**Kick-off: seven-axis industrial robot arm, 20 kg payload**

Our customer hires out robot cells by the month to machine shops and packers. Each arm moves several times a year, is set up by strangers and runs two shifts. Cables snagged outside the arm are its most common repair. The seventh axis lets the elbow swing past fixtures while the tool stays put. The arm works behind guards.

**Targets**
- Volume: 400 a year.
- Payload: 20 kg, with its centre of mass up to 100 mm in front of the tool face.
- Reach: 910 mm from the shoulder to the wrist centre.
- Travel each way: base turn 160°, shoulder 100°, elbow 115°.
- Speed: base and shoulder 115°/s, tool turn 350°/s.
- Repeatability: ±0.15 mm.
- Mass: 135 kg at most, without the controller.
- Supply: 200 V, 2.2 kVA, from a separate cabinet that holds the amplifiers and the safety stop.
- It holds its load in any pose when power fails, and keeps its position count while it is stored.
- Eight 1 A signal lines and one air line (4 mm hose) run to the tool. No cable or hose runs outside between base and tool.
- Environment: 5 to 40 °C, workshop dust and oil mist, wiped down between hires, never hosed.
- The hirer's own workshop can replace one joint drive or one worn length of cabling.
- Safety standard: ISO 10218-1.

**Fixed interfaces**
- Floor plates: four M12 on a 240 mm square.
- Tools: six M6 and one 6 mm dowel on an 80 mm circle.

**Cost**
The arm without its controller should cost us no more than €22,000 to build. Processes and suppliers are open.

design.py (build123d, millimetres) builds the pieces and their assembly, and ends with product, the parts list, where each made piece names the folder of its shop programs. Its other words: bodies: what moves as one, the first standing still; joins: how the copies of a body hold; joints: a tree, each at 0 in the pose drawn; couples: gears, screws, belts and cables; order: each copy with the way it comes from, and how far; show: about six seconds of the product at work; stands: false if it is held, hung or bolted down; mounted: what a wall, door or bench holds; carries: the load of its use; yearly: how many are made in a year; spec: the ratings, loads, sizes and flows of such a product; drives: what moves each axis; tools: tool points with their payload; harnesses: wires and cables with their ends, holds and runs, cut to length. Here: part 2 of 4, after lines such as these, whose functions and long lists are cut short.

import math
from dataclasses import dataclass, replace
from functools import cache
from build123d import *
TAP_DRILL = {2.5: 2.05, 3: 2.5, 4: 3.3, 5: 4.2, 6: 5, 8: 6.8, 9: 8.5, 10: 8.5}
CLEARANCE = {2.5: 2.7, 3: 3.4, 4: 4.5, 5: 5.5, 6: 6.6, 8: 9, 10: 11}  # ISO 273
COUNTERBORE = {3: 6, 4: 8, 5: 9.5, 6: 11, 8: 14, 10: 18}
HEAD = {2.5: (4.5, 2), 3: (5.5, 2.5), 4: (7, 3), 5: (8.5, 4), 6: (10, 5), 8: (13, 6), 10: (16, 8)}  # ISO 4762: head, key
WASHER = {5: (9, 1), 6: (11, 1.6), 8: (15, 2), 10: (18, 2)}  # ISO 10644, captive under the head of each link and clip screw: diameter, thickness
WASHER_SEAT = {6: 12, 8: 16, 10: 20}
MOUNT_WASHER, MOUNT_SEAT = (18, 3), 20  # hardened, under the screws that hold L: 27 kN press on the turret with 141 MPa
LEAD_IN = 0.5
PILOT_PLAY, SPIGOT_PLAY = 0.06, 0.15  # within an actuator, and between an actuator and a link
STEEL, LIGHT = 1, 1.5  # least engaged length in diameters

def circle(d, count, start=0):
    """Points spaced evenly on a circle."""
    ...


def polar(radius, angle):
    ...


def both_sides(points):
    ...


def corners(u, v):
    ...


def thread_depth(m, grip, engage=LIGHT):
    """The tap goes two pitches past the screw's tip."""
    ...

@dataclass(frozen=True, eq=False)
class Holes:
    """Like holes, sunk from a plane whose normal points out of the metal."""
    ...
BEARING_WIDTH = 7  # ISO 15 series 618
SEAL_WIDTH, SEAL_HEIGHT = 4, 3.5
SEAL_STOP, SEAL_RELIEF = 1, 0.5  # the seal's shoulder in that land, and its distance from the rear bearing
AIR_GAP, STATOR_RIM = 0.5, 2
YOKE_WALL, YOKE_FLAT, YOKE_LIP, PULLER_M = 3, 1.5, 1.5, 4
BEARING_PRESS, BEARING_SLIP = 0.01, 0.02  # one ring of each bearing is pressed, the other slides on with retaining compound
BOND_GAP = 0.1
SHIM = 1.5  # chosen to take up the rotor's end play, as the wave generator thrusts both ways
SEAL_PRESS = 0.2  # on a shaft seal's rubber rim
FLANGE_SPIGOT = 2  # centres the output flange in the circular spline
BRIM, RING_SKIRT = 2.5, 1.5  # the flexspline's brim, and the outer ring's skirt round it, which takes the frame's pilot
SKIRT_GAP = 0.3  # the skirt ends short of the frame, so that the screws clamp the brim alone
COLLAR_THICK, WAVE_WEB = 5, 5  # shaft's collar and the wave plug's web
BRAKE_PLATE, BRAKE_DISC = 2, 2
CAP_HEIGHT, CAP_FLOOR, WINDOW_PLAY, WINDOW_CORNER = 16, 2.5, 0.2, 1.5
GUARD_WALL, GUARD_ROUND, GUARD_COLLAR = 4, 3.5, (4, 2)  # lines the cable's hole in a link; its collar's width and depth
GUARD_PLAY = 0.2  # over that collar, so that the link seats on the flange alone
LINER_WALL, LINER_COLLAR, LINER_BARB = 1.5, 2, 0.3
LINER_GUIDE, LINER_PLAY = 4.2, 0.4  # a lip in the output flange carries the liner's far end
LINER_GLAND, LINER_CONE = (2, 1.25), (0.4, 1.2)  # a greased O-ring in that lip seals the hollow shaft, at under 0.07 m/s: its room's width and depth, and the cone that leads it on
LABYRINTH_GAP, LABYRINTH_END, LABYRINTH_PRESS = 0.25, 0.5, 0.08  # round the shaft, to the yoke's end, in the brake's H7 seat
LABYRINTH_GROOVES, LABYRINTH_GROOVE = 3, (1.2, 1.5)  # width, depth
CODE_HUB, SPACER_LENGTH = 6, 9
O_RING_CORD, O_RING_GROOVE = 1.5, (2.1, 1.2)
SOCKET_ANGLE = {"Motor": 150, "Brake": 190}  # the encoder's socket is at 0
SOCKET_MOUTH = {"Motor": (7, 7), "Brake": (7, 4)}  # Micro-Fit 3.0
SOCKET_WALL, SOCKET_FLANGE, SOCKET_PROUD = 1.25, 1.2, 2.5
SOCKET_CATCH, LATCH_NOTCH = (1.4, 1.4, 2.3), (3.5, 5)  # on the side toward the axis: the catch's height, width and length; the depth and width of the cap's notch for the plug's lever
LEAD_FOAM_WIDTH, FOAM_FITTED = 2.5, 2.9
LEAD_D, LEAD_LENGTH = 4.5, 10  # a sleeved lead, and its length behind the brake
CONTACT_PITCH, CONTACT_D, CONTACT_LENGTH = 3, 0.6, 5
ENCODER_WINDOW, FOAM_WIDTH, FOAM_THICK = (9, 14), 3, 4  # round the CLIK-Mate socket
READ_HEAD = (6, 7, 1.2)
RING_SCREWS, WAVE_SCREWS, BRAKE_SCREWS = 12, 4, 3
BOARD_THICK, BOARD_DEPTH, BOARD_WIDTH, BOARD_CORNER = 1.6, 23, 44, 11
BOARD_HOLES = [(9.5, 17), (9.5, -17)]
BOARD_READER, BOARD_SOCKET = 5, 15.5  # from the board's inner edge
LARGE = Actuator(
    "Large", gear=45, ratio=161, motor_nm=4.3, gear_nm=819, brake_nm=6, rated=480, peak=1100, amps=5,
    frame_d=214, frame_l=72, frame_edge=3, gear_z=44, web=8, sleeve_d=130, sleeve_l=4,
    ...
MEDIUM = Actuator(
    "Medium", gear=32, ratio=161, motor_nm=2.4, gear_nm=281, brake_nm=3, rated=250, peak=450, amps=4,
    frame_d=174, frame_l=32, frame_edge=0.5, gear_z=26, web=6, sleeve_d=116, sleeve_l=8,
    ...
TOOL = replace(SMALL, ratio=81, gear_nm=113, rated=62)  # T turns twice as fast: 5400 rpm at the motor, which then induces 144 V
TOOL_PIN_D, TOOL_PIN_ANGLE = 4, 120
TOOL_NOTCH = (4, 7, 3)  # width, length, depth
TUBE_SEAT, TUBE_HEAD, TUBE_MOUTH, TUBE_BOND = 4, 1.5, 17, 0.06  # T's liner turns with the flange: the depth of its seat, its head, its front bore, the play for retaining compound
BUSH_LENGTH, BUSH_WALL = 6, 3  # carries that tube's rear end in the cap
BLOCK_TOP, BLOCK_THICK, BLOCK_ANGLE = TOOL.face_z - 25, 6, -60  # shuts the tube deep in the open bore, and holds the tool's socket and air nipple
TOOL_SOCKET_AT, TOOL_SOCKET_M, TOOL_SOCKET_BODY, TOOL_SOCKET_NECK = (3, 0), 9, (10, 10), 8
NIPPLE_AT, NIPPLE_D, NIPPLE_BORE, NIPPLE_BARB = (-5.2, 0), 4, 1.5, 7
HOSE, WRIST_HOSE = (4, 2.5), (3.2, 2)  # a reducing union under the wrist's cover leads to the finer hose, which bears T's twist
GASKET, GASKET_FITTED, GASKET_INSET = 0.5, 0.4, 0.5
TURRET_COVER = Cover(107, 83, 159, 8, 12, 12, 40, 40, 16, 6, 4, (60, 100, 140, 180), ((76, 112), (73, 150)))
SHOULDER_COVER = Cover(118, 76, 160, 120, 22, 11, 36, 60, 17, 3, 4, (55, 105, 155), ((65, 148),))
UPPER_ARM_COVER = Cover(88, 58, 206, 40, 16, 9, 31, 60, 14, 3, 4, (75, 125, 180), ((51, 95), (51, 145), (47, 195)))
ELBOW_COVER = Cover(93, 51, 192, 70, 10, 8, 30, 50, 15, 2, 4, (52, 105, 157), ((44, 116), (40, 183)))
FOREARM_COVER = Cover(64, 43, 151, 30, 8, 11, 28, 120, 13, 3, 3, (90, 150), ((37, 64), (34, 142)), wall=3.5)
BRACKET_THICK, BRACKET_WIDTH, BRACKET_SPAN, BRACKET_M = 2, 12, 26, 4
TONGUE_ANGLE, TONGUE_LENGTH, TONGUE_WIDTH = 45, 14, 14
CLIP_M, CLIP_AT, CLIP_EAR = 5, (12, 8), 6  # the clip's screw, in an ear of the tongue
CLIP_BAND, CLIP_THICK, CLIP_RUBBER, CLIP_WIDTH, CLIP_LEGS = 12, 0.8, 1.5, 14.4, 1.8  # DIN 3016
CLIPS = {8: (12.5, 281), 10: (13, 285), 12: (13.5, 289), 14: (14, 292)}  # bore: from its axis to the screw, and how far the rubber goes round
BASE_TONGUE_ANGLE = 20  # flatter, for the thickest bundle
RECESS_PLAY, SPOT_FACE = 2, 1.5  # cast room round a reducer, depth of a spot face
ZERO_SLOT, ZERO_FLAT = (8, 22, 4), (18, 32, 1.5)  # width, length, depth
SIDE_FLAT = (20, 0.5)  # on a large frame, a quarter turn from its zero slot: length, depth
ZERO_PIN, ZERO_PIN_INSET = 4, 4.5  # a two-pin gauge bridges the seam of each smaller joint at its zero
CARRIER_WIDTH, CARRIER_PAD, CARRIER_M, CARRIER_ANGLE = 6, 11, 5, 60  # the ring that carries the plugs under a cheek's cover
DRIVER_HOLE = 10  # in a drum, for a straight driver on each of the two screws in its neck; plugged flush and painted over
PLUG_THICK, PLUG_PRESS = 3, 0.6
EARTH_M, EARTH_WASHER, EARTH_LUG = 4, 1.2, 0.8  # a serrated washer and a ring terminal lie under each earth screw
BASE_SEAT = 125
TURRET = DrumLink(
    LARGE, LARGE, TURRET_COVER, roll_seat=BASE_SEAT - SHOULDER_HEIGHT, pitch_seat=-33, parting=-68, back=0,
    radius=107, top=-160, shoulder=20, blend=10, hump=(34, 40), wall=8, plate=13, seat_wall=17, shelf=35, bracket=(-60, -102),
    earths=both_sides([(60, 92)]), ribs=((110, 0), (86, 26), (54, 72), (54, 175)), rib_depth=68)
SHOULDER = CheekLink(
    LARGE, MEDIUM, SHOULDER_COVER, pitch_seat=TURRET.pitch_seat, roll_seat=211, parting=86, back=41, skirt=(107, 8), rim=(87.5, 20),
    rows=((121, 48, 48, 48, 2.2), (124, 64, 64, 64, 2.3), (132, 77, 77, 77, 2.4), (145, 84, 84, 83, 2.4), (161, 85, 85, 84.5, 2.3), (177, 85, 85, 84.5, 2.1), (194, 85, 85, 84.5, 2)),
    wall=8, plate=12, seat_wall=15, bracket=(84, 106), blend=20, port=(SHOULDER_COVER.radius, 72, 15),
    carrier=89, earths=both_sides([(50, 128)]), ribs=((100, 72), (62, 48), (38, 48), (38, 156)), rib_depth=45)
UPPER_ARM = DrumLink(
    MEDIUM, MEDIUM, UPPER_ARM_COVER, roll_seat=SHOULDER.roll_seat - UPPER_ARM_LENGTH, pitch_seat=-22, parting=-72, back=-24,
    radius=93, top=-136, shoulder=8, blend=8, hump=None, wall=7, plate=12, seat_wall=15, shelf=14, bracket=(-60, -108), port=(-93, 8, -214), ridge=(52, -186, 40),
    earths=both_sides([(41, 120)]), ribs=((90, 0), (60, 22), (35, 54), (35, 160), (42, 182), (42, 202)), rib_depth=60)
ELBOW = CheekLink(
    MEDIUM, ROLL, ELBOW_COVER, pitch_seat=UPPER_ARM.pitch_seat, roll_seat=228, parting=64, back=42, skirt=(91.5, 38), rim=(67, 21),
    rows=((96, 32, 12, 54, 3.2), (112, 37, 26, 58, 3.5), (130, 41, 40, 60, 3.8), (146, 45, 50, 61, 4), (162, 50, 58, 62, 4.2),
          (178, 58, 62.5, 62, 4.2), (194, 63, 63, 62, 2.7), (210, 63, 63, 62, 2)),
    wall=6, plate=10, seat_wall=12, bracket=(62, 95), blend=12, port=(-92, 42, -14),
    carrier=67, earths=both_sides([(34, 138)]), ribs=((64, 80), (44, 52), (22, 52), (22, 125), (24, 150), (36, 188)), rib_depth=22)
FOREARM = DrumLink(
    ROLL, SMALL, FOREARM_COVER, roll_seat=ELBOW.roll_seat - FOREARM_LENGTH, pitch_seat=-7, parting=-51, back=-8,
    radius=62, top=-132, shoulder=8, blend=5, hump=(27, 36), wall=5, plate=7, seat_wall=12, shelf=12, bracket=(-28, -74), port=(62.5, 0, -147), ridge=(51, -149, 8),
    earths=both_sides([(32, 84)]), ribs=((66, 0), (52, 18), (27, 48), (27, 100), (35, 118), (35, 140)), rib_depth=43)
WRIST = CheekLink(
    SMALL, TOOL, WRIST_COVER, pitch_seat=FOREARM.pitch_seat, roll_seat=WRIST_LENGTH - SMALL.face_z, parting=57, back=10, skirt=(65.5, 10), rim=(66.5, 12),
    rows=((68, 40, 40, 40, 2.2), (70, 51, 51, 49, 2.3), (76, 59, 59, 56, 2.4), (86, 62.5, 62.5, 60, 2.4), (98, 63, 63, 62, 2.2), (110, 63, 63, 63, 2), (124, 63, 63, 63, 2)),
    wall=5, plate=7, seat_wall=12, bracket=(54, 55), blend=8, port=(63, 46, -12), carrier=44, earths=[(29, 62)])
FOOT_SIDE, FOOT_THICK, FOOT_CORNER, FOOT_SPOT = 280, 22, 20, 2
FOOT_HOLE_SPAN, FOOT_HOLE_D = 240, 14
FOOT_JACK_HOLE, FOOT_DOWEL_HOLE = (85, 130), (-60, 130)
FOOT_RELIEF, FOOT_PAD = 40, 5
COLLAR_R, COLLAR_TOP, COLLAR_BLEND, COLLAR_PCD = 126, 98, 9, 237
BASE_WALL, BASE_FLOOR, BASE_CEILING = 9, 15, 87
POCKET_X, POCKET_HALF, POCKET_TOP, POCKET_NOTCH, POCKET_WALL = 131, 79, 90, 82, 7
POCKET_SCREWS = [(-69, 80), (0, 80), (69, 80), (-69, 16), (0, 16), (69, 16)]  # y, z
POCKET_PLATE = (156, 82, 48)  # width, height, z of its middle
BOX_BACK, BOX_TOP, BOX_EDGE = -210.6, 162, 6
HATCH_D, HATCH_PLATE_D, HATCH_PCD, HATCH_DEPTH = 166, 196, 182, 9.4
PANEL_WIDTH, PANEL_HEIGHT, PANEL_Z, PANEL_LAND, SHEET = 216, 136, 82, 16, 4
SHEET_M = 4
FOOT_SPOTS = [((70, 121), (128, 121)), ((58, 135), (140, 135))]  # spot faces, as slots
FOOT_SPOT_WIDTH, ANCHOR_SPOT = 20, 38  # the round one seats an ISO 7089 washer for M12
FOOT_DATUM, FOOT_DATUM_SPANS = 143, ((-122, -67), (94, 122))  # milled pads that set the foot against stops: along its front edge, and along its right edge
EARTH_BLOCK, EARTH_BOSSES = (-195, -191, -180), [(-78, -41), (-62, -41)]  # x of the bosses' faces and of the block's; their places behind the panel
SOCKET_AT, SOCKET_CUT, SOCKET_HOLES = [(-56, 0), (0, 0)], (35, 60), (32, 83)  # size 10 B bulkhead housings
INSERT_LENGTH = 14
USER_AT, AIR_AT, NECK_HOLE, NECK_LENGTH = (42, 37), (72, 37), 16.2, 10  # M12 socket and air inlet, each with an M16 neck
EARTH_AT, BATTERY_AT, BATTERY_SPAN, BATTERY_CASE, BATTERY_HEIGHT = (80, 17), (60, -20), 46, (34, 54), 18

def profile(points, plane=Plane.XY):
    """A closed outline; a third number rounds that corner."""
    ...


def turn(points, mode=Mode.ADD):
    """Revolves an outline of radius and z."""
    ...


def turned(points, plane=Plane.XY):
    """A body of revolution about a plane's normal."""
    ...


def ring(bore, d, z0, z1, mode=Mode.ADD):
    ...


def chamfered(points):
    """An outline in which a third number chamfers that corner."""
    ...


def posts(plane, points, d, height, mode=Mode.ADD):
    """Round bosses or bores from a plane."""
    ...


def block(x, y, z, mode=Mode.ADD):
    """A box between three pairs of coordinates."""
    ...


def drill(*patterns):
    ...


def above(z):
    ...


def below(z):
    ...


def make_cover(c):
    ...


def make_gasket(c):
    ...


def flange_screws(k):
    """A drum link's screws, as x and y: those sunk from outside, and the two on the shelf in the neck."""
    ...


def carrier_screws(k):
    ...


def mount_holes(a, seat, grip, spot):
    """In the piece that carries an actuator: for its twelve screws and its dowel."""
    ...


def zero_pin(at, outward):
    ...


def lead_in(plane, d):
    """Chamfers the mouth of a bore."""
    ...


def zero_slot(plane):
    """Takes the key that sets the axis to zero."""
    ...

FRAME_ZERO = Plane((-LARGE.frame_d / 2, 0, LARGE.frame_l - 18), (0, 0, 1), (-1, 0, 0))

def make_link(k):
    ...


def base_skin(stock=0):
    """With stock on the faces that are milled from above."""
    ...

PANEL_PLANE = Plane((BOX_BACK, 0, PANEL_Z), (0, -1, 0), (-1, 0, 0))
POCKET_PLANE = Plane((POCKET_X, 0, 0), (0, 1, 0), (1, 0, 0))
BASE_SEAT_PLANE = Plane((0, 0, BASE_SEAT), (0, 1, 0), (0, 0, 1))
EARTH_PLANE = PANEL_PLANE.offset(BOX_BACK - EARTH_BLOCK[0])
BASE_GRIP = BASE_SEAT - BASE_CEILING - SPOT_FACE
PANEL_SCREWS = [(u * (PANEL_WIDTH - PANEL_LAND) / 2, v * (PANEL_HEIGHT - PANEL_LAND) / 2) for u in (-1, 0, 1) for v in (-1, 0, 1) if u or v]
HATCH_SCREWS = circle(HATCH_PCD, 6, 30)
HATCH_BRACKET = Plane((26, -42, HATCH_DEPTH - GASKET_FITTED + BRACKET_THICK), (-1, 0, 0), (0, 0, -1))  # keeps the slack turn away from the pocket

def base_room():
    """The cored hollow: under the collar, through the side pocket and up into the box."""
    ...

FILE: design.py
def base_holes():
    foot = below(0)
    return [
        Holes("anchor holes", foot, corners(FOOT_HOLE_SPAN / 2, FOOT_HOLE_SPAN / 2), "drill", FOOT_HOLE_D, FOOT_THICK - FOOT_SPOT, True),
        Holes("washer seats", above(FOOT_THICK + 1), corners(FOOT_HOLE_SPAN / 2, FOOT_HOLE_SPAN / 2), "sink", ANCHOR_SPOT, FOOT_SPOT + 1),
        Holes("earth screws", EARTH_PLANE.offset(SPOT_FACE), EARTH_BOSSES, "tap", EARTH_M, SPOT_FACE + thread_depth(EARTH_M, EARTH_WASHER + EARTH_LUG), sunk=(3 * EARTH_M + 2, SPOT_FACE)),
        Holes("lifting threads", foot, corners(*FOOT_JACK_HOLE), "tap", 10, FOOT_THICK - FOOT_SPOT, True),
        Holes("floor dowels", foot, [FOOT_DOWEL_HOLE, (FOOT_DOWEL_HOLE[0], -FOOT_DOWEL_HOLE[1])], "ream", 6, FOOT_THICK - FOOT_SPOT, True),
        Holes("bottom plate screws", below(HATCH_DEPTH), HATCH_SCREWS, "tap", SHEET_M, BASE_FLOOR - HATCH_DEPTH, True),
        Holes("collar threads", above(COLLAR_TOP), circle(COLLAR_PCD, 8, 22.5), "tap", 4, 6),
        Holes("pocket threads", POCKET_PLANE, POCKET_SCREWS, "tap", 4, 8),
        Holes("panel screws", PANEL_PLANE, PANEL_SCREWS, "tap", SHEET_M, thread_depth(SHEET_M, SHEET)),
        *mount_holes(LARGE, BASE_SEAT_PLANE, BASE_GRIP, COUNTERBORE[LARGE.mount_m])]


def make_base():
    with BuildPart() as base:
        add(base_skin())
        add(base_room(), mode=Mode.SUBTRACT)
        block((BOX_BACK, BOX_BACK - 20), (-FOOT_SIDE, FOOT_SIDE), (0, BOX_TOP), Mode.SUBTRACT)
        block((-FOOT_SIDE, FOOT_SIDE), (-FOOT_DATUM, -FOOT_SIDE), (0, FOOT_THICK), Mode.SUBTRACT)
        block((FOOT_DATUM, FOOT_SIDE), (-FOOT_SIDE, FOOT_SIDE), (0, FOOT_THICK), Mode.SUBTRACT)
        with BuildSketch(above(FOOT_PAD)), Locations((POCKET_X + FOOT_SPOT_WIDTH / 2, 0)):  # the pocket's face, and its notch in the foot
            SlotCenterToCenter(2 * POCKET_NOTCH, FOOT_SPOT_WIDTH, rotation=90)
        extrude(amount=POCKET_TOP, mode=Mode.SUBTRACT)
        with BuildSketch():  # the foot stands on four pads
            Rectangle(2 * FOOT_SIDE, FOOT_RELIEF)
            Rectangle(FOOT_RELIEF, 2 * FOOT_SIDE)
        extrude(amount=FOOT_PAD + 0.5, mode=Mode.SUBTRACT)
        with BuildSketch(above(FOOT_THICK - FOOT_SPOT)):  # spot faces round the anchor holes
            for (x0, y), (x1, _) in FOOT_SPOTS:
                with Locations(*corners((x0 + x1) / 2, y)):
                    SlotCenterToCenter(x1 - x0, FOOT_SPOT_WIDTH)
        extrude(amount=COLLAR_BLEND + FOOT_SPOT, mode=Mode.SUBTRACT)
        posts(above(0), [(0, 0)], HATCH_PLATE_D + 1, HATCH_DEPTH, Mode.SUBTRACT)
        posts(BASE_SEAT_PLANE, [(0, 0)], LARGE.sleeve_d, -LARGE.sleeve_l - 6, Mode.SUBTRACT)
        add(neck_relief(), mode=Mode.SUBTRACT)
        lead_in(BASE_SEAT_PLANE, LARGE.sleeve_d)
        drill(*base_holes())
    return base.part


def neck_relief():
    """Cored room for the brake and the encoder cap, under the pilot."""
    r, top = LARGE.sleeve_d / 2 + 1, BASE_SEAT - LARGE.sleeve_l - 5
    return turned([(0, BASE_CEILING - 1), (r + 0.3, BASE_CEILING - 1), (r + 0.3, top), (0, top)])


# ================================================================ Sheet pieces
def make_bottom_plate():
    with BuildPart() as plate:
        posts(above(0), [(0, 0)], HATCH_PLATE_D, SHEET)
        posts(above(0), HATCH_SCREWS, CLEARANCE[SHEET_M], SHEET, Mode.SUBTRACT)
        drill(bottom_plate_threads())
    return plate.part


def bottom_plate_threads():
    return Holes("bracket screws", above(SHEET), [(HATCH_BRACKET.origin.X + side * BRACKET_SPAN / 2, HATCH_BRACKET.origin.Y) for side in (1, -1)], "tap", BRACKET_M, SHEET, True)


SOCKET_SCREWS = [(x + u, y + v) for x, y in SOCKET_AT for u, v in corners(SOCKET_HOLES[0] / 2, SOCKET_HOLES[1] / 2)]
BATTERY_SCREWS = [(BATTERY_AT[0] + side * BATTERY_SPAN / 2, BATTERY_AT[1]) for side in (1, -1)]


def panel_threads():
    return Holes("socket, battery and earth screws", above(SHEET), SOCKET_SCREWS + BATTERY_SCREWS + [EARTH_AT], "tap", SHEET_M, SHEET, True)


def make_connector_panel():
    with BuildPart() as panel:
        with BuildSketch():
            RectangleRounded(PANEL_WIDTH, PANEL_HEIGHT, PANEL_LAND / 2)
            with Locations(*PANEL_SCREWS):
                Circle(CLEARANCE[SHEET_M] / 2, mode=Mode.SUBTRACT)
            with Locations(*SOCKET_AT):
                RectangleRounded(*SOCKET_CUT, 2, mode=Mode.SUBTRACT)
            with Locations(BATTERY_AT):
                RectangleRounded(*[side + 0.6 for side in BATTERY_CASE], 4, mode=Mode.SUBTRACT)
            with Locations(USER_AT, AIR_AT):
                Circle(NECK_HOLE / 2, mode=Mode.SUBTRACT)
        extrude(amount=SHEET)
        drill(panel_threads())
    return panel.part


def make_panel_gasket():
    with BuildPart() as gasket:
        with BuildSketch():
            RectangleRounded(PANEL_WIDTH, PANEL_HEIGHT, PANEL_LAND / 2)
            RectangleRounded(PANEL_WIDTH - 2 * PANEL_LAND, PANEL_HEIGHT - 2 * PANEL_LAND, PANEL_LAND / 2, mode=Mode.SUBTRACT)
            with Locations(*PANEL_SCREWS):
                Circle(CLEARANCE[SHEET_M] / 2, mode=Mode.SUBTRACT)
        extrude(amount=GASKET)
    return gasket.part


def make_bottom_gasket():
    with BuildPart() as gasket:
        ring(HATCH_D, HATCH_PLATE_D, 0, GASKET)
        posts(above(0), HATCH_SCREWS, CLEARANCE[SHEET_M], GASKET, Mode.SUBTRACT)
    return gasket.part


def pocket_sheet(thick):
    """Shuts the base's side pocket: the plate, or the whole sheet of rubber under it."""
    width, height, middle = POCKET_PLATE
    with BuildPart() as sheet:
        with BuildSketch():
            with Locations((0, middle)):
                RectangleRounded(width, height, BOX_EDGE)
            with Locations(*POCKET_SCREWS):
                Circle(CLEARANCE[SHEET_M] / 2, mode=Mode.SUBTRACT)
        extrude(amount=thick)
    return sheet.part


def make_pocket_gasket():
    return pocket_sheet(GASKET)


def make_pocket_plate():
    return pocket_sheet(SHEET)


BEND_START = BRACKET_WIDTH / 2 + 2


def tongue_root(angle):
    """On the strip's underside."""
    return Pos(0, BEND_START, -BRACKET_THICK) * Rot(-angle, 0, 0) * Pos(0, 0, BRACKET_THICK)


def tongue_outline(plane):
    with BuildSketch(plane) as tongue:
        Rectangle(TONGUE_WIDTH, TONGUE_LENGTH, align=(Align.CENTER, Align.MIN))
        with Locations((0, CLIP_AT[1])):
            Rectangle(CLIP_AT[0] + CLIP_EAR, 2 * CLIP_EAR, align=(Align.MIN, Align.CENTER))
        fillet([*tongue.vertices().group_by(Axis.X)[-1], tongue.vertices().group_by(Axis.X)[0].sort_by(Axis.Y)[-1]], 3)
    return tongue.sketch


def clip_thread(angle):
    return Holes("clip screw", Plane(tongue_root(angle)).offset(BRACKET_THICK), [CLIP_AT], "tap", CLIP_M, BRACKET_THICK, True)


def make_cable_bracket(angle=TONGUE_ANGLE):
    """A strip with a slanted tongue, which carries a rubber-lined clip."""
    with BuildPart() as bracket:
        with BuildSketch():
            RectangleRounded(BRACKET_SPAN + BRACKET_WIDTH, BRACKET_WIDTH, 3)
            Rectangle(TONGUE_WIDTH, BEND_START, align=(Align.CENTER, Align.MIN))
            with Locations(*both_sides([(BRACKET_SPAN / 2, 0)])):
                Circle(CLEARANCE[BRACKET_M] / 2, mode=Mode.SUBTRACT)
        extrude(amount=BRACKET_THICK)
        revolve(bracket.faces().sort_by(Axis.Y)[-1], Axis((0, BEND_START, -BRACKET_THICK), (-1, 0, 0)), angle)
        extrude(tongue_outline(Plane(tongue_root(angle))), BRACKET_THICK)
        drill(clip_thread(angle))
    return bracket.part


def make_base_bracket():
    return make_cable_bracket(BASE_TONGUE_ANGLE)


def make_carrier(k):
    """A ring, open toward the tail; the harness is tied to it on both sides of its plugs."""
    with BuildPart() as carrier:
        with BuildSketch():
            Circle(k.carrier + CARRIER_WIDTH / 2)
            Circle(k.carrier - CARRIER_WIDTH / 2, mode=Mode.SUBTRACT)
            Rectangle(2 * carrier_screws(k)[0][0], 2 * k.carrier, align=(Align.CENTER, Align.MIN), mode=Mode.SUBTRACT)
            with Locations(*carrier_screws(k)):
                Circle(CARRIER_PAD / 2)
                Circle(CLEARANCE[CARRIER_M] / 2, mode=Mode.SUBTRACT)
        extrude(amount=BRACKET_THICK)
    return carrier.part


def make_socket_gasket():
    """Foam between board and cap, which shuts the encoder's room round its socket."""
    with BuildPart() as gasket:
        with BuildSketch():
            RectangleRounded(*[side + 2 * FOAM_WIDTH for side in ENCODER_WINDOW], FOAM_WIDTH)
            RectangleRounded(*ENCODER_WINDOW, 0.5, mode=Mode.SUBTRACT)
        extrude(amount=FOAM_THICK)
    return gasket.part


def make_lead_gasket(kind):
    """Foam between a socket's flange and the cap; it hugs the socket and shuts the notch behind the plug's lever."""
    (length, width), notch = socket_body(kind, 2 * LEAD_FOAM_WIDTH), LATCH_NOTCH[0]
    with BuildPart() as gasket:
        with BuildSketch():
            with Locations((-notch / 2, 0)):
                RectangleRounded(length + notch, width, LEAD_FOAM_WIDTH + WINDOW_CORNER)
            RectangleRounded(*socket_body(kind), WINDOW_CORNER, mode=Mode.SUBTRACT)
        extrude(amount=FOAM_THICK)
    return gasket.part


def make_motor_gasket():
    return make_lead_gasket("Motor")


def make_brake_gasket():
    return make_lead_gasket("Brake")


# ================================================================ Actuator pieces that are made
def sunk(m):
    return COUNTERBORE[m], m + 0.5


def frame_outline(a):
    """Half section: sleeve and flange outside, web and bearing hub inside."""
    sleeve, stator, bearing, land, hub = (a.sleeve_d - SPIGOT_PLAY) / 2, (a.stator_d + BOND_GAP) / 2, (a.bearing_d - BEARING_PRESS) / 2, a.seal_d / 2, a.hub_d / 2
    front = (a.bearing_d + BEARING_SLIP) / 2
    return chamfered([
        (stator, -a.sleeve_l, LEAD_IN), (sleeve, -a.sleeve_l, LEAD_IN), (sleeve, 0), (a.frame_d / 2, 0, LEAD_IN), (a.frame_d / 2, a.frame_l, a.frame_edge),
        (a.ring_d / 2, a.frame_l, 0.3), (a.ring_d / 2, a.gear_z), (hub, a.gear_z), (hub, a.hub_top),
        (front, a.hub_top, LEAD_IN), (front, a.hub_top - BEARING_WIDTH), (land, a.hub_top - BEARING_WIDTH, LEAD_IN),
        (land, a.seal_z), (land - SEAL_STOP, a.seal_z), (land - SEAL_STOP, a.seal_z - SEAL_STOP), (land, a.seal_z - SEAL_STOP),
        (land, a.hub_foot + BEARING_WIDTH), (bearing, a.hub_foot + BEARING_WIDTH), (bearing, a.hub_foot, LEAD_IN),
        (hub, a.hub_foot), (hub, a.gear_z - a.web), (a.stator_d / 2 - STATOR_RIM / 2, a.gear_z - a.web), (a.stator_d / 2 - STATOR_RIM / 2, a.stack_top), (stator, a.stack_top)])


# Four of a large frame's reducer holes go right through, for the bolts that hold it while its hub is milled
FRAME_FIXTURE = Holes("fixture holes", below(0), circle(LARGE.ring_pcd, 4, 45), "drill", TAP_DRILL[LARGE.ring_m], 27)


def frame_holes(a):
    mount = circle(a.mount_pcd, RING_SCREWS, 15)
    if a.mount_grip:
        fixing = Holes("mounting screws", above(a.frame_l), mount, "drill", CLEARANCE[a.mount_m], a.frame_l, True, (COUNTERBORE[a.mount_m], a.frame_l - a.mount_grip))
    else:
        fixing = Holes("mounting screws", below(0), mount, "tap", a.mount_m, thread_depth(a.mount_m, TURRET.seat_wall + MOUNT_WASHER[1]))
    return [
        fixing,
        Holes("reducer screws", above(a.gear_z), circle(a.ring_pcd, RING_SCREWS, 15), "tap", a.ring_m, thread_depth(a.ring_m, a.ring_h - sunk(a.ring_m)[1])),
        Holes("brake screws", below(-a.sleeve_l), circle(a.brake_pcd, BRAKE_SCREWS, -90), "tap", 3, thread_depth(3, a.brake_l - sunk(3)[1])),
        Holes("dowel", below(0), [(a.mount_pcd / 2, 0)], "ream", a.mount_dowel, a.mount_dowel + 0.5),
        FRAME_FIXTURE if a is LARGE else zero_pin((-a.frame_d / 2, 0, a.frame_l - 2 * ZERO_PIN), -1)]


@cache
def make_frame(a):
    with BuildPart() as frame:
        turn(frame_outline(a))
        drill(*frame_holes(a))
        if a is LARGE:
            zero_slot(FRAME_ZERO)
            width, length, depth = ZERO_FLAT
            with BuildSketch(FRAME_ZERO), Locations((a.frame_l - FRAME_ZERO.origin.Z, 0)):
                RectangleRounded(2 * length, width, ZERO_SLOT[0] / 2)
            extrude(amount=depth, both=True, mode=Mode.SUBTRACT)
            block((-a.frame_d, a.frame_d), (SIDE_FLAT[1] - a.frame_d / 2, -a.frame_d), (a.frame_l - SIDE_FLAT[0], a.frame_l), Mode.SUBTRACT)
    return frame.part


def shaft_seats(a):
    """The ground steps rise from the encoder's end, so that nothing is pushed over another part's seat; a cone leads the seal's lip on."""
    tail, yoke, track, seat, front = a.tail_d / 2, a.yoke_d / 2, (a.shaft_d - BEARING_SLIP) / 2, (a.shaft_d + BEARING_PRESS) / 2, a.hub_top - BEARING_WIDTH
    return [(tail - LEAD_IN, a.tail_z), (tail, a.tail_z + SHIM), (tail, a.yoke_stop), (yoke - 0.2, a.yoke_stop), (yoke, a.yoke_stop + 1),
            (yoke, a.yoke_seat), (track, a.hub_foot), (track, front - LEAD_IN), (seat, front), (seat, a.hub_top)]


def shaft_outside(a):
    """From the encoder's end to the nose."""
    nose, collar = a.shaft_d / 2, a.wave_pcd / 2 + 4
    return [*shaft_seats(a), (nose + 2, a.hub_top), (nose + 2, a.hub_top + 1),
            (collar, a.hub_top + 1, 0.3), (collar, a.collar_top, 0.3), (nose, a.collar_top), (nose, a.nose_z, LEAD_IN)]


def shaft_holes(a):
    return Holes("wave generator screws", above(a.collar_top), circle(a.wave_pcd, WAVE_SCREWS, 45), "tap", 3, COLLAR_THICK + 1, True)


def make_shaft(a):
    with BuildPart() as shaft:
        turn(chamfered([*shaft_outside(a), (a.shaft_bore / 2, a.nose_z), (a.shaft_bore / 2, a.tail_z)]))
        drill(shaft_holes(a))
    return shaft.part


def yoke_outside(a):
    """From the brake's end to the rim that reaches over the hub."""
    seat, shoulder = (a.rotor_bore - BOND_GAP) / 2, a.rotor_bore / 2 + 2
    return [(a.drive_d / 2, a.yoke_end, LEAD_IN), (a.drive_d / 2, a.yoke_foot), (shoulder, a.yoke_foot), (shoulder, a.stack_foot - 1), (seat, a.stack_foot - 1), (seat, a.stack_top + 1, LEAD_IN)]


def yoke_inside(a):
    """Its lip stops on the shaft's step, so that the press doesn't load the bearings."""
    bore, lip = (a.yoke_d - a.yoke_press) / 2, a.tail_d / 2 + 0.2
    return [(a.hub_d / 2 + 1, a.stack_top + 1), (a.hub_d / 2 + 1, a.yoke_seat), (bore, a.yoke_seat, 0.3), (bore, a.yoke_stop), (lip, a.yoke_stop), (lip, a.yoke_end)]


def yoke_holes(a):
    web = a.yoke_seat - a.yoke_foot
    return Holes("puller screws", below(a.yoke_foot), circle(a.drive_d + 7, 2), "tap", PULLER_M, min(web, 6), web < 6)


def make_yoke(a):
    with BuildPart() as yoke:
        turn(chamfered(yoke_outside(a) + yoke_inside(a)))
        for side in (1, -1):  # two flats drive the brake disc
            block((-a.drive_d, a.drive_d), (side * (a.drive_d / 2 - YOKE_FLAT), side * a.drive_d), (a.disc_z - 1, a.yoke_foot - 1), Mode.SUBTRACT)
        drill(yoke_holes(a))
    return yoke.part


def flange_outline(a):
    r, hole, guide, seal = (a.flange_d - SPIGOT_PLAY) / 2, a.flange_hole / 2, (a.liner_d + LINER_PLAY) / 2, a.seal_d / 2
    spigot, foot, lip = (a.spline_bore - PILOT_PLAY) / 2, a.flange_z - FLANGE_SPIGOT, a.guide_z + LINER_GUIDE
    recess, floor = a.guard_d / 2 + GUARD_COLLAR[0] + 0.1, a.face_z - GUARD_COLLAR[1]
    mouth = [(recess, a.face_z, 0.3), (recess, floor), (hole, floor)]
    if a is TOOL:  # the seat for its tube
        mouth, guide, lip = [(hole, a.face_z, LEAD_IN)], (a.liner_d + TUBE_BOND) / 2, a.face_z - TUBE_SEAT
    return [(spigot, foot, 0.3), (spigot, a.flange_z), (r, a.flange_z, LEAD_IN), (r, a.face_z, LEAD_IN), *mouth, (hole, lip), (guide, lip, 0.3),
            (guide, a.guide_z, LEAD_IN), (hole, a.guide_z), (hole, a.nose_z), (seal, a.nose_z), (seal, foot, LEAD_IN)]


def gland(a):
    """The groove for the O-ring round the liner: diameter, from and to."""
    width, depth = LINER_GLAND
    return a.liner_d + 2 * depth, a.gland_z - width / 2, a.gland_z + width / 2


def flange_holes(a):
    face = above(a.face_z)
    holes = [
        Holes("reducer screws", face, circle(a.spline_pcd, RING_SCREWS, 15), "drill", CLEARANCE[a.spline_m], a.flange_t, True, sunk(a.spline_m)),
        Holes("link screws", face, a.link_screws, "tap", a.link_m, a.flange_t, True),  # outside the O-ring
        Holes("dowel", face, [a.dowel_at], "ream", a.link_dowel, a.link_dowel)]
    return holes + ([Holes("tool pins", face, circle(a.link_pcd, 2, TOOL_PIN_ANGLE), "ream", TOOL_PIN_D, 6)] if a is TOOL else [])


@cache
def make_flange(a):
    with BuildPart() as flange:
        turn(chamfered(flange_outline(a)))
        drill(*flange_holes(a))
        if a is TOOL:  # zero mark in the rim
            width, length, depth = TOOL_NOTCH
            with BuildSketch(above(a.face_z)):
                with Locations((-a.flange_d / 2, 0)):
                    SlotOverall(2 * length, width)
            extrude(amount=-depth, mode=Mode.SUBTRACT)
        else:
            ring(a.liner_d, *gland(a), Mode.SUBTRACT)
    return flange.part


def guard_outline(a):
    """Its collar is shut in between the output flange and the link."""
    r, (width, depth) = a.guard_d / 2, GUARD_COLLAR
    return chamfered([(r - GUARD_WALL, -depth, LEAD_IN), (r + width, -depth, 0.3), (r + width, -GUARD_PLAY), (r, -GUARD_PLAY), (r, a.guard_h, 0.3), (r - GUARD_WALL, a.guard_h)])


def make_guard(a):
    *outline, mouth = guard_outline(a)
    with BuildPart() as guard:
        turn([*outline, (*mouth, GUARD_ROUND)])
    return guard.part


def cap_holes(a):
    return Holes("screws", below(a.cap_z), circle(a.brake_pcd, BRAKE_SCREWS, -30), "drill", CLEARANCE[3], CAP_HEIGHT, True)


def socket_body(kind, grow=0):
    return [side + 2 * SOCKET_WALL + grow for side in SOCKET_MOUTH[kind]]


def cap_windows(a):
    """Angle, radius and size of each socket's window, and of the notches that pass a catch and take its plug's lever."""
    windows, (depth, width) = [(0, a.board_x + BOARD_SOCKET, ENCODER_WINDOW)], LATCH_NOTCH
    for kind, angle in SOCKET_ANGLE.items():
        size = socket_body(kind, WINDOW_PLAY)
        windows += [(angle, a.socket_r, size), (angle, a.socket_r - size[0] / 2, (2 * depth, width))]
    return windows


def cap_outline(a):
    r, inner, hole, floor = a.cap_d / 2, a.stator_d / 2, (a.liner_d + 1) / 2, a.cap_z + CAP_FLOOR
    return [(r, a.cap_z, 1), (r, a.brake_z, 0.3), (inner, a.brake_z, 0.3), (inner, floor), (hole, floor), (hole, a.cap_z, LEAD_IN)]


def make_cap(a):
    with BuildPart() as cap:
        turn(chamfered(cap_outline(a)))
        drill(cap_holes(a))
        with BuildSketch(above(a.cap_z)):
            for angle, radius, size in cap_windows(a):
                with Locations(Location(polar(radius, angle), angle)):
                    RectangleRounded(*size, WINDOW_CORNER)
        extrude(amount=CAP_FLOOR, mode=Mode.SUBTRACT)
    return cap.part


def liner_neck(a):
    """Between collar and barb, where the cap's floor lies: diameter, from and to."""
    return a.liner_d + 1, a.cap_z, a.cap_z + CAP_FLOOR + 0.2


def liner_tip(a, end, way):
    """The end that goes through the O-ring."""
    r, (fall, length) = a.liner_d / 2, LINER_CONE
    return [(r, end - way * length), (r - fall, end), (a.liner_bore / 2, end, 0.8)]


def liner_outline(a):
    (neck, _, catch), r, bore, rear, end = liner_neck(a), a.liner_d / 2, a.liner_bore / 2, a.cap_z - LINER_COLLAR, a.guide_z + LINER_GUIDE + 0.5
    barb = neck / 2 + LINER_BARB
    return [(r + 3, rear, 1), (r + 3, a.cap_z), (barb, a.cap_z), (barb, catch + 0.5), (r, catch + 3), *liner_tip(a, end, 1), (bore, rear, 1.5)]


def make_liner(a):
    with BuildPart() as liner:
        turn(chamfered(liner_outline(a)))
        neck, start, end = liner_neck(a)
        ring(neck, neck + 2, start, end, Mode.SUBTRACT)
    return liner.part


def tube_outline():
    a, seat, stop, mouth = TOOL, TOOL.face_z - TUBE_SEAT, BLOCK_TOP - BLOCK_THICK, TUBE_MOUTH / 2
    head = (a.flange_hole - LINER_PLAY) / 2
    return chamfered([(mouth, seat + TUBE_HEAD, 1), (head, seat + TUBE_HEAD, 0.3), (head, seat), (a.liner_d / 2, seat),
                      *liner_tip(a, a.cap_z + CAP_FLOOR + 1.7, -1), (a.liner_bore / 2, stop), (mouth, stop)])


def make_tool_tube():
    """Bonded into the tool flange, so that nothing gets from outside into the hollow shaft."""
    with BuildPart() as tube:
        turn(tube_outline())
    return tube.part


def bush_neck():
    return liner_neck(TOOL)[0], TOOL.cap_z, TOOL.cap_z + CAP_FLOOR


def bush_outline():
    (neck, catch, floor), guide, bore = bush_neck(), (TOOL.liner_d + LINER_PLAY) / 2, TOOL.liner_bore / 2
    barb, rear, top = neck / 2 + LINER_BARB, catch - LINER_COLLAR, floor + BUSH_LENGTH
    return chamfered([(neck / 2 - LINER_BARB, rear), (barb, catch - 0.5), (barb, floor), (guide + BUSH_WALL, floor), (guide + BUSH_WALL, top, 0.3),
                      (guide, top, 0.3), (guide, floor + 1.2), (bore, floor + 1.2, 0.3), (bore, rear, 1.3)])


def make_tool_bush():
    """Snaps into T's cap from inside; the tube turns in its O-ring."""
    neck, start, end = bush_neck()
    with BuildPart() as bush:
        turn(bush_outline())
        ring(neck, neck + 2, start, end, Mode.SUBTRACT)
        ring(TOOL.liner_d, *gland(TOOL), Mode.SUBTRACT)
    return bush.part


def block_holes():
    return [Holes("socket", above(0), [TOOL_SOCKET_AT], "tap", TOOL_SOCKET_M, BLOCK_THICK, True),
            Holes("nipple", above(0), [NIPPLE_AT], "drill", NIPPLE_D + BOND_GAP, BLOCK_THICK, True)]


def make_tool_block():
    r = (TUBE_MOUTH - TUBE_BOND) / 2
    with BuildPart() as plate:
        turn(chamfered([(0, -BLOCK_THICK), (r, -BLOCK_THICK, 0.2), (r, 0), (0, 0)]))
        drill(*block_holes())
    return plate.part

def labyrinth_outline(a):
    bore, rim, nose = a.tail_d / 2 + LABYRINTH_GAP, (a.dust_d + LABYRINTH_PRESS) / 2, a.dust_d / 2 - SEAL_STOP - 0.2
    stop, end = a.brake_z + SEAL_WIDTH, a.yoke_end - LABYRINTH_END
    return chamfered([(bore, a.brake_z), (rim, a.brake_z, 0.3), (rim, stop, 0.3), (nose, stop), (nose, end, 0.3), (bore, end, 0.3)])


def labyrinth_grooves(a):
    """Diameter, from and to of each chamber."""
    width, depth = LABYRINTH_GROOVE
    pitch = (a.yoke_end - LABYRINTH_END - a.brake_z + width) / (LABYRINTH_GROOVES + 1)
    return [(a.tail_d + 2 * (LABYRINTH_GAP + depth), a.brake_z + k * pitch - width, a.brake_z + k * pitch) for k in range(1, LABYRINTH_GROOVES + 1)]


def make_labyrinth(a):
    """Keeps the brake's dust from the encoder and touches nothing that turns: the yoke's end flings it back, and chambers between narrow lands catch the rest."""
    with BuildPart() as sleeve:
        turn(labyrinth_outline(a))
        for groove in labyrinth_grooves(a):
            ring(a.tail_d, *groove, Mode.SUBTRACT)
    return sleeve.part


BOARD_OUTLINE = chamfered([(0, -BOARD_WIDTH / 2), (BOARD_DEPTH, -BOARD_WIDTH / 2, BOARD_CORNER), (BOARD_DEPTH, BOARD_WIDTH / 2, BOARD_CORNER), (0, BOARD_WIDTH / 2)])


def make_encoder_board():
    with BuildPart() as board:
        extrude(profile(BOARD_OUTLINE), BOARD_THICK)
        posts(above(0), BOARD_HOLES, CLEARANCE[2.5], BOARD_THICK, Mode.SUBTRACT)
    return board.part


# ================================================================ Bought units of the actuators
def make_ring(bore, d, width, edge=0.3):
    """A bearing ring, washer or spacer, standing on z = 0."""
    with BuildPart() as part:
        turn(chamfered([(bore / 2, 0, edge), (d / 2, 0, edge), (d / 2, width, edge), (bore / 2, width, edge)]))
    return part.part


def make_bearing_inner(a):
    return make_ring(a.shaft_d, (a.shaft_d + a.bearing_d) / 2 - 0.1, BEARING_WIDTH, 0.5)


def make_bearing_outer(a):
    return make_ring((a.shaft_d + a.bearing_d) / 2, a.bearing_d, BEARING_WIDTH, 0.5)


def make_shim(a):
    return make_ring(a.shaft_d + 0.2, a.shaft_d + 5, SHIM, 0.1)


def make_lip_seal(shaft, d, width):
    r, h = shaft / 2, (d - shaft) / 2
    with BuildPart() as seal:
        turn([(r + u * h, v * width) for u, v in ((0.3, 0), (1, 0), (1, 1), (0.72, 1), (0.72, 0.3), (0.5, 0.3), (0.4, 0.9), (-0.11, 0.7))])
    return seal.part


def make_shaft_seal(a):
    return make_lip_seal(a.shaft_d, a.seal_d + SEAL_PRESS, SEAL_WIDTH)


def make_output_seal(a):
    return make_lip_seal(a.spline_d, a.spline_d + 2 * SEAL_HEIGHT, SEAL_WIDTH)


def make_o_ring(bore):
    with BuildPart() as o_ring:
        Torus((bore + O_RING_CORD) / 2, O_RING_CORD / 2)
    return o_ring.part


def o_ring_groove(bore, z, way):
    width, depth = O_RING_GROOVE
    ring(bore + O_RING_CORD - width, bore + O_RING_CORD + width, z, z + way * depth, Mode.SUBTRACT)


def make_stator(a):
    with BuildPart() as stack:
        ring(a.stator_bore, a.stator_d, a.stack_foot, a.stack_top)
        with Locations((0, 0, a.stack_foot + a.stack / 2)), PolarLocations(a.stator_bore / 2, 18):  # slot mouths
            Box(2.4, 1.2, a.stack, mode=Mode.SUBTRACT)
    return stack.part


def lead(a, kind, root):
    """A sleeved lead, whose crimped contacts click into a socket."""
    end = Plane(Rot(0, 0, SOCKET_ANGLE[kind]) * Pos(a.socket_r, 0, a.brake_z - LEAD_LENGTH))
    posts(end, [(0, 0)], LEAD_D, root - end.origin.Z)
    posts(end, corners(CONTACT_PITCH / 2, CONTACT_PITCH / 2) if kind == "Motor" else both_sides([(CONTACT_PITCH / 2, 0)]), CONTACT_D, -CONTACT_LENGTH)


def make_lead_socket(kind):
    """A panel-mount housing: it stands on the brake, and its flange lies on a gasket behind the cap's window."""
    length, wall, (height, width, catch) = CAP_HEIGHT + SOCKET_PROUD, -socket_body(kind)[0] / 2, SOCKET_CATCH
    with BuildPart() as socket:
        with BuildSketch():
            RectangleRounded(*socket_body(kind), WINDOW_CORNER)
        extrude(amount=length)
        chamfer(socket.faces().sort_by(Axis.Z)[-1].edges(), 0.4)
        extrude(profile([(wall, length - 0.4), (wall - height, length - catch), (wall, length - catch)], Plane.XZ), width / 2, both=True)
        with BuildSketch(above(CAP_HEIGHT - CAP_FLOOR - FOAM_FITTED)):
            RectangleRounded(*socket_body(kind, 2 * SOCKET_FLANGE), WINDOW_CORNER)
        extrude(amount=-1.5)
        with BuildSketch(above(length)):
            Rectangle(*SOCKET_MOUTH[kind])
        extrude(amount=-6, mode=Mode.SUBTRACT)
        posts(above(0), [(0, 0)], LEAD_D + 0.5, length, Mode.SUBTRACT)
    return socket.part


def make_windings(a):
    inner, outer = a.stator_bore / 2 + 0.5, a.stator_d / 2 - STATOR_RIM
    with BuildPart() as windings:
        for z, end in ((a.stack_top, a.stack_top + a.winding), (a.stack_foot, a.stack_foot - a.winding)):
            turn(chamfered([(inner, z), (outer, z), (outer, end, 1.5), (inner, end, 1.5)]))
            with Locations((0, 0, end)), PolarLocations((inner + outer) / 2, 18):  # between the coils
                Box(outer - inner + 2, 1, a.winding * 1.5, mode=Mode.SUBTRACT)
        lead(a, "Motor", a.stack_foot - 2)
    return windings.part


def make_magnet_ring(a):
    outer = a.stator_bore / 2 - AIR_GAP
    with BuildPart() as magnets:
        turn(chamfered([(a.rotor_bore / 2, a.stack_foot - 1, LEAD_IN), (outer, a.stack_foot - 1), (outer, a.stack_top + 1), (a.rotor_bore / 2, a.stack_top + 1)]))
        with Locations((0, 0, a.stack_foot + a.stack / 2)), PolarLocations(outer, 20):  # between the poles
            Box(4, 0.5, a.stack + 2, mode=Mode.SUBTRACT)
    return magnets.part


def coil_size(a):
    return a.drive_d + 6, 2 * a.board_x + 18, a.brake_z + 1.5, a.disc_z - BRAKE_PLATE - 0.5


def make_brake_core(a):
    """Field core and fixed plate, with a spigot to each side."""
    front = -a.sleeve_l
    with BuildPart() as core:
        ring(a.drive_d + 2, a.cap_d, a.brake_z, front)
        ring(a.stator_d - 3, a.stator_d - PILOT_PLAY, a.brake_z - 1.5, front + 1.5)
        ring(a.drive_d, a.disc_d + 2, a.disc_z - BRAKE_PLATE - 0.3, front - BRAKE_PLATE + 0.1, Mode.SUBTRACT)
        bore, d, floor, _ = coil_size(a)
        ring(bore, d, floor, a.disc_z, Mode.SUBTRACT)
        seat, stop = a.dust_d / 2, a.brake_z + SEAL_WIDTH  # for the labyrinth
        turn(chamfered([(seat, a.brake_z, 0.3), (seat + 2, a.brake_z), (seat + 2, stop + SEAL_STOP), (seat - SEAL_STOP, stop + SEAL_STOP), (seat - SEAL_STOP, stop), (seat, stop)]))
        posts(above(front), [polar(a.socket_r, SOCKET_ANGLE["Motor"])], LEAD_D + 1, -a.brake_l, Mode.SUBTRACT)  # the motor's lead passes
        lead(a, "Brake", a.brake_z)
        drill(Holes("screws", below(a.brake_z), circle(a.brake_pcd, BRAKE_SCREWS, -90), "drill", CLEARANCE[3], a.brake_l, True, sunk(3)), *brake_threads(a))
    return core.part


def brake_threads(a):
    return [Holes("cap screws", below(a.brake_z), circle(a.brake_pcd, BRAKE_SCREWS, -30), "tap", 3, 6),
            Holes("board screws", below(a.brake_z), [(a.board_x + x, y) for x, y in BOARD_HOLES], "tap", 2.5, 4.5, True)]


def make_brake_coil(a):
    bore, d, floor, top = coil_size(a)
    with BuildPart() as coil:
        ring(bore, d, floor, top)
    return coil.part


def make_brake_armature(a):
    with BuildPart() as armature:
        ring(a.drive_d + 2, a.disc_d + 2, a.disc_z - BRAKE_PLATE - 0.3, a.disc_z - 0.1)
    return armature.part


def make_brake_disc(a):
    with BuildPart() as disc:
        posts(above(a.disc_z), [(0, 0)], a.disc_d, BRAKE_DISC)
        with BuildSketch(above(a.disc_z)):
            Circle(a.drive_d / 2 + 0.03)
            Rectangle(a.disc_d, a.drive_d - 2 * YOKE_FLAT + 0.06, mode=Mode.INTERSECT)
        extrude(amount=BRAKE_DISC, mode=Mode.SUBTRACT)
    return disc.part


def set_screw_plane(a):
    """At the head of the code disc's set screw."""
    return Plane((-a.tail_d / 2 - 4, 0, a.brake_z - 3), (0, 0, 1), (-1, 0, 0))


def code_disc_thread(a):
    return Holes("set screw", set_screw_plane(a).offset(0.5), [(0, 0)], "tap", 3, 5, True)


def make_code_disc(a):
    with BuildPart() as disc:
        ring(a.tail_d + 0.02, a.tail_d + 9, a.tail_z, a.tail_z + CODE_HUB)
        ring(a.tail_d + 4, 2 * (a.board_x + BOARD_READER + 3), a.tail_z, a.tail_z + 1)
        drill(code_disc_thread(a))
    return disc.part


def make_turn_magnet(a):
    """A two-pole ring, which comes bonded to the code disc's back."""
    with BuildPart() as magnet:
        ring(2 * a.board_x + 2, 2 * a.board_x + 10, a.tail_z + 1, a.tail_z + 1.8)
    return magnet.part


def make_read_head():
    with BuildPart() as head:
        Box(*READ_HEAD, align=(Align.CENTER, Align.CENTER, Align.MAX))
    return head.part


def ring_holes(a):
    return Holes("screws", above(a.gear_z + a.ring_h), circle(a.ring_pcd, RING_SCREWS, 15), "drill", CLEARANCE[a.ring_m], a.ring_h, True, sunk(a.ring_m))


def make_flexspline(a):
    """A thin hat: clamped brim, diaphragm and toothed cup."""
    r, brim, g, top = a.pitch_d / 2, a.o_rings[0] / 2 - 2, a.gear_z, a.flange_z - FLANGE_SPIGOT - 1
    with BuildPart() as hat:
        turn(chamfered([(a.ring_d / 2 - RING_SKIRT, g, 0.3), (a.ring_d / 2 - RING_SKIRT, g + BRIM), (brim, g + BRIM), (brim, g + 1.5), (r + 0.2, g + 1.5),
                        (r + 0.2, top), (r - 0.6, top), (r - 0.6, g + 0.7), (brim, g + 0.7), (brim, g)]))
        o_ring_groove(a.o_rings[0], g, 1)
        drill(ring_holes(a))
    return hat.part


def race(a, play=0):
    """The square room of the crossed rollers, standing on its corner."""
    r, half = a.spline_d / 2 + 0.25, a.ring_h / 6 + play
    return [(r - half, a.race_z), (r, a.race_z - half), (r + half, a.race_z), (r, a.race_z + half)]


def make_rollers(a):
    with BuildPart() as rollers:
        turn(race(a))
    return rollers.part


def make_outer_ring(a):
    r, skirt, foot, top = (a.ring_d - PILOT_PLAY) / 2, a.ring_d / 2 - RING_SKIRT, a.gear_z + SKIRT_GAP, a.gear_z + a.ring_h
    with BuildPart() as outer:
        turn(chamfered([(a.spline_d / 2 + 0.5, a.gear_z + BRIM), (skirt, a.gear_z + BRIM), (skirt, foot), (r, foot, 0.3), (r, top, LEAD_IN), (a.spline_d / 2 + 0.5, top)]))
        turn(race(a), Mode.SUBTRACT)
        ring(a.spline_d, a.spline_d + 2 * SEAL_HEIGHT, top - SEAL_WIDTH, top, Mode.SUBTRACT)
        o_ring_groove(a.o_rings[0], a.gear_z + BRIM, 1)
        drill(ring_holes(a))
    return outer.part


def make_brim_seal(a):
    """The reducer's own O-ring, between its outer ring and the flexspline's brim."""
    return make_o_ring(a.o_rings[0])


def spline_threads(a):
    depth = thread_depth(a.spline_m, a.flange_t - sunk(a.spline_m)[1], STEEL)
    return Holes("flange screws", above(a.flange_z), circle(a.spline_pcd, RING_SCREWS, 15), "tap", a.spline_m, depth, True)


def make_circular_spline(a):
    """Also the inner ring of the output bearing."""
    r, bore, foot = a.pitch_d / 2, a.spline_bore / 2, a.gear_z + BRIM + 1
    with BuildPart() as spline:
        turn([(r + 2, foot), (a.spline_d / 2, foot), (a.spline_d / 2, a.flange_z), (bore + 0.3, a.flange_z), (bore, a.flange_z - 0.3), (bore, a.race_z), (r + 2, a.race_z)])
        turn(race(a, 0.05), Mode.SUBTRACT)
        o_ring_groove(a.o_rings[1], a.flange_z, -1)
        drill(spline_threads(a))
    return spline.part


def make_wave_generator(a):
    """The plug with its flexible ball bearing."""
    bore, r, hub, z, top = a.shaft_d / 2 + 0.01, a.pitch_d / 2 - 0.8, a.wave_pcd / 2 + 4, a.collar_top, a.flange_z - FLANGE_SPIGOT - 1
    with BuildPart() as wave:
        turn(chamfered([(bore, z, LEAD_IN), (hub + 2, z), (hub + 2, z + 4), (r, z + 4), (r, top), (hub, top), (hub, z + WAVE_WEB), (bore, z + WAVE_WEB)]))
        ring(2 * r - 0.18 * a.pitch_d, 2 * r - 0.05 * a.pitch_d, top - 1.5, top, Mode.SUBTRACT)
        drill(Holes("screws", above(z + WAVE_WEB), circle(a.wave_pcd, WAVE_SCREWS, 45), "drill", CLEARANCE[3], WAVE_WEB, True))
    return wave.part


# ================================================================ Other bought parts
def make_screw(m, length):
    """ISO 4762."""
    head, key = HEAD[m]
    with BuildPart() as screw:
        turn([(0, -length), (m / 2, -length), (m / 2, 0), (head / 2, 0), (head / 2, m), (0, m)])
        with BuildSketch(above(m)):
            RegularPolygon(key / 2, 6, major_radius=False)
        extrude(amount=-0.55 * m, mode=Mode.SUBTRACT)
    return screw.part


def make_washer_screw(m, length, washer=None):
    """ISO 10644: a cap screw with a captive washer, whose underside is at z = 0."""
    d, thick = washer or WASHER[m]
    with BuildPart() as screw:
        with Locations((0, 0, thick)):
            add(make_screw(m, length))
        posts(above(0), [(0, 0)], d, thick)
    return screw.part


def make_set_screw():
    """ISO 4026 M3 x 4."""
    with BuildPart() as screw:
        posts(above(0), [(0, 0)], 3, -4)
        with BuildSketch():
            RegularPolygon(0.75, 6, major_radius=False)
        extrude(amount=-2, mode=Mode.SUBTRACT)
    return screw.part


def make_dowel(d):
    """ISO 2338 m6, twice as long as thick."""
    with BuildPart() as dowel:
        turn(chamfered([(0, 0), (d / 2, 0, 0.4), (d / 2, 2 * d, 0.4), (0, 2 * d)]))
    return dowel.part


def make_hole_plug():
    """Rubber, with a stub to pull it by."""
    r = (WASHER_SEAT[MEDIUM.link_m] + PLUG_PRESS) / 2
    with BuildPart() as plug:
        turn(chamfered([(0, 0), (r, 0, LEAD_IN), (r, PLUG_THICK), (r - 2, PLUG_THICK), (r - 2, 1), (1.5, 1), (1.5, PLUG_THICK), (0, PLUG_THICK)]))
    return plug.part


def make_drum_plug(k):
    """Rubber, as fitted: flush with the drum, round the axis of one of its driver holes."""
    x = flange_screws(k)[1][1][0]
    with BuildPart() as plug:
        with BuildSketch(Plane.XZ), Locations((-x, 0)):
            Circle(k.cover.radius)
            Circle(k.cover.radius - PLUG_THICK - 1, mode=Mode.SUBTRACT)
        extrude(amount=DRIVER_HOLE, both=True)
        posts(above(0), [(0, 0)], DRIVER_HOLE + PLUG_PRESS, k.cover.radius, Mode.INTERSECT)
    return plug.part


def make_serrated_washer():
    return make_ring(EARTH_M + 0.3, 2 * EARTH_M, EARTH_WASHER, 0.1)


def clip_height(d):
    return d / 2 + CLIP_RUBBER + CLIP_THICK


def make_clip_band(d):
    """A P-clip, closed; the bundle runs along y."""
    r, bend, screw = clip_height(d) - CLIP_THICK / 2, 1.5 + CLIP_THICK / 2, CLIPS[d][0]
    leg, end = CLIP_LEGS - CLIP_THICK / 2, screw + CLIP_EAR
    fall = math.degrees(math.asin((clip_height(d) - leg - bend) / (r + bend)))
    root, _ = polar(r + bend, fall)
    with BuildPart() as band:
        with BuildLine(Plane.XZ) as path:
            Line((end, CLIP_THICK / 2), (0, CLIP_THICK / 2))
            CenterArc((0, clip_height(d)), r, -90, -270 - fall)
            CenterArc((root, leg + bend), bend, 180 - fall, 90 + fall)
            Line((root, leg), (end, leg))
        with BuildSketch(Plane((end, 0, CLIP_THICK / 2), (0, 1, 0), (-1, 0, 0))):
            Rectangle(CLIP_BAND, CLIP_THICK)
        sweep(path=path.line)
        fillet(band.edges().filter_by(Axis.Z).group_by(Axis.X)[-1], 0.4 * CLIP_BAND)
        posts(above(0), [(screw, 0)], CLIP_M + 0.3, CLIP_LEGS, Mode.SUBTRACT)
    return band.part


def make_clip_lining(d):
    """A rubber channel that grips the band's edges; the screw presses its lips flat on the bracket."""
    with BuildPart() as lining:
        with BuildSketch(Plane.YZ) as channel:
            with Locations((0, CLIP_RUBBER / 2)):
                Rectangle(CLIP_WIDTH, 2 * CLIP_THICK + CLIP_RUBBER)
            with Locations((0, CLIP_THICK / 2)):
                Rectangle(CLIP_BAND + 0.1, CLIP_THICK + 0.1, mode=Mode.SUBTRACT)
            Rectangle(CLIP_BAND - 4, CLIP_RUBBER, align=(Align.CENTER, Align.MAX), mode=Mode.SUBTRACT)
        extrude(amount=d / 4 + 2.7)
        revolve(channel.sketch, Axis((0, 0, clip_height(d)), (0, 1, 0)), CLIPS[d][1])
        split(bisect_by=Plane.XY)
    return lining.part


def make_tool_socket():
    """Push-pull, size 0, with a protruding shell, an M9 x 0.5 neck and a potted back."""
    (d, height), neck = TOOL_SOCKET_BODY, TOOL_SOCKET_M / 2
    with BuildPart() as socket:
        turn(chamfered([(0, -TOOL_SOCKET_NECK), (neck, -TOOL_SOCKET_NECK, 0.3), (neck, 0), (d / 2, 0), (d / 2, height, 0.3), (3.5, height, 0.3), (3.5, 2), (0, 2)]))
        posts(above(2), [(0, 0), *circle(3.6, 8)], 0.6, -3, Mode.SUBTRACT)
    return socket.part


def make_air_nipple():
    """A barb for the wrist's hose behind its shank, and one for the tool's hose in front of its collar."""
    r, bore, fine, stem, barb, rear, collar = NIPPLE_D / 2, NIPPLE_BORE / 2, WRIST_HOSE[1] / 2 + 0.1, HOSE[1] / 2 + 0.1, 0.3, -BLOCK_THICK, 2
    with BuildPart() as nipple:
        turn([(bore, rear - NIPPLE_BARB), (fine, rear - NIPPLE_BARB), (fine + barb, rear - NIPPLE_BARB / 2), (fine, rear - NIPPLE_BARB / 2), (fine, rear), (r, rear), (r, 0), (r + 0.5, 0),
              (r + 0.5, collar), (stem, collar), (stem, collar + NIPPLE_BARB / 2), (stem + barb, collar + NIPPLE_BARB / 2), (stem, collar + NIPPLE_BARB), (bore, collar + NIPPLE_BARB)])
    return nipple.part


def make_panel_socket():
    """Bulkhead housing, size 10 B, with its locking lever and a 42-pole insert."""
    with BuildPart() as socket:
        with BuildSketch():
            RectangleRounded(43, 93, 4)
            with Locations(*corners(SOCKET_HOLES[0] / 2, SOCKET_HOLES[1] / 2)):
                Circle(CLEARANCE[SHEET_M] / 2, mode=Mode.SUBTRACT)
        extrude(amount=5)
        with BuildSketch():
            RectangleRounded(43, 73, 4)
        extrude(amount=29)
        block((-17, 17), (-32, 32), (16, 29), Mode.SUBTRACT)
        posts(above(16), [(4.5 * u - 11.25, 6 * v - 18) for u in range(6) for v in range(7)], 1.6, 8)
        for side in (1, -1):
            block((side * 21.5, side * 24.5), (-28, 28), (12, 24))
    return socket.part


def make_crimp_insert():
    """The wired back of a socket's insert, which goes in from inside."""
    with BuildPart() as insert:
        block((-16, 16), (-27, 27), (-INSERT_LENGTH, 0))
    return insert.part


def make_user_socket():
    """M12, eight poles, with an M16 x 1.5 neck."""
    with BuildPart() as socket:
        turn([(0, -NECK_LENGTH), (8, -NECK_LENGTH), (8, 0), (10, 0), (10, 3), (7, 3), (7, 14), (5.5, 14), (5.5, 6), (0, 6)])
    return socket.part


def make_air_inlet():
    """Push-in bulkhead union for 4 mm hose, with an M16 x 1.5 neck."""
    with BuildPart() as union:
        turn([(2, -NECK_LENGTH), (8, -NECK_LENGTH), (8, 0), (10, 0), (10, 4), (5.5, 4), (5.5, 14), (2, 14)])
    return union.part


def make_socket_nut():
    with BuildPart() as nut:
        with BuildSketch():
            RegularPolygon(9.5, 6, major_radius=False)
            Circle(8, mode=Mode.SUBTRACT)
        extrude(amount=3)
    return nut.part


def make_battery():
    """A 3.6 V lithium pack with a socket. Its flange lies outside the panel: it is drawn out on its lead, and changed with the controller on."""
    with BuildPart() as battery:
        with BuildSketch():
            RectangleRounded(BATTERY_SPAN + 12, BATTERY_CASE[1] + 6, 4)
            with Locations(*both_sides([(BATTERY_SPAN / 2, 0)])):
                Circle(CLEARANCE[SHEET_M] / 2, mode=Mode.SUBTRACT)
        extrude(amount=SHEET)
        with BuildSketch():
            RectangleRounded(*BATTERY_CASE, 4)
        extrude(amount=-BATTERY_HEIGHT)
        block((-2.4, 2.4), (-3, 3), (4.5 - BATTERY_HEIGHT, -BATTERY_HEIGHT), Mode.SUBTRACT)
    return battery.part


# ================================================================ The made pieces by name
def make_turret():
    return make_link(TURRET)


def make_turret_gasket():
    return make_gasket(TURRET_COVER)


def make_turret_cover():
    return make_cover(TURRET_COVER)


def make_shoulder():
    return make_link(SHOULDER)


def make_shoulder_carrier():
    return make_carrier(SHOULDER)


def make_shoulder_gasket():
    return make_gasket(SHOULDER_COVER)


def make_shoulder_cover():
    return make_cover(SHOULDER_COVER)


def make_upper_arm():
    return make_link(UPPER_ARM)


def make_upper_arm_gasket():
    return make_gasket(UPPER_ARM_COVER)


def make_upper_arm_cover():
    return make_cover(UPPER_ARM_COVER)


def make_elbow():
    return make_link(ELBOW)


def make_elbow_carrier():
    return make_carrier(ELBOW)


def make_elbow_gasket():
    return make_gasket(ELBOW_COVER)


def make_elbow_cover():
    return make_cover(ELBOW_COVER)


def make_forearm():
    return make_link(FOREARM)


def make_forearm_gasket():
    return make_gasket(FOREARM_COVER)


def make_forearm_cover():
    return make_cover(FOREARM_COVER)


def make_wrist():
    return make_link(WRIST)
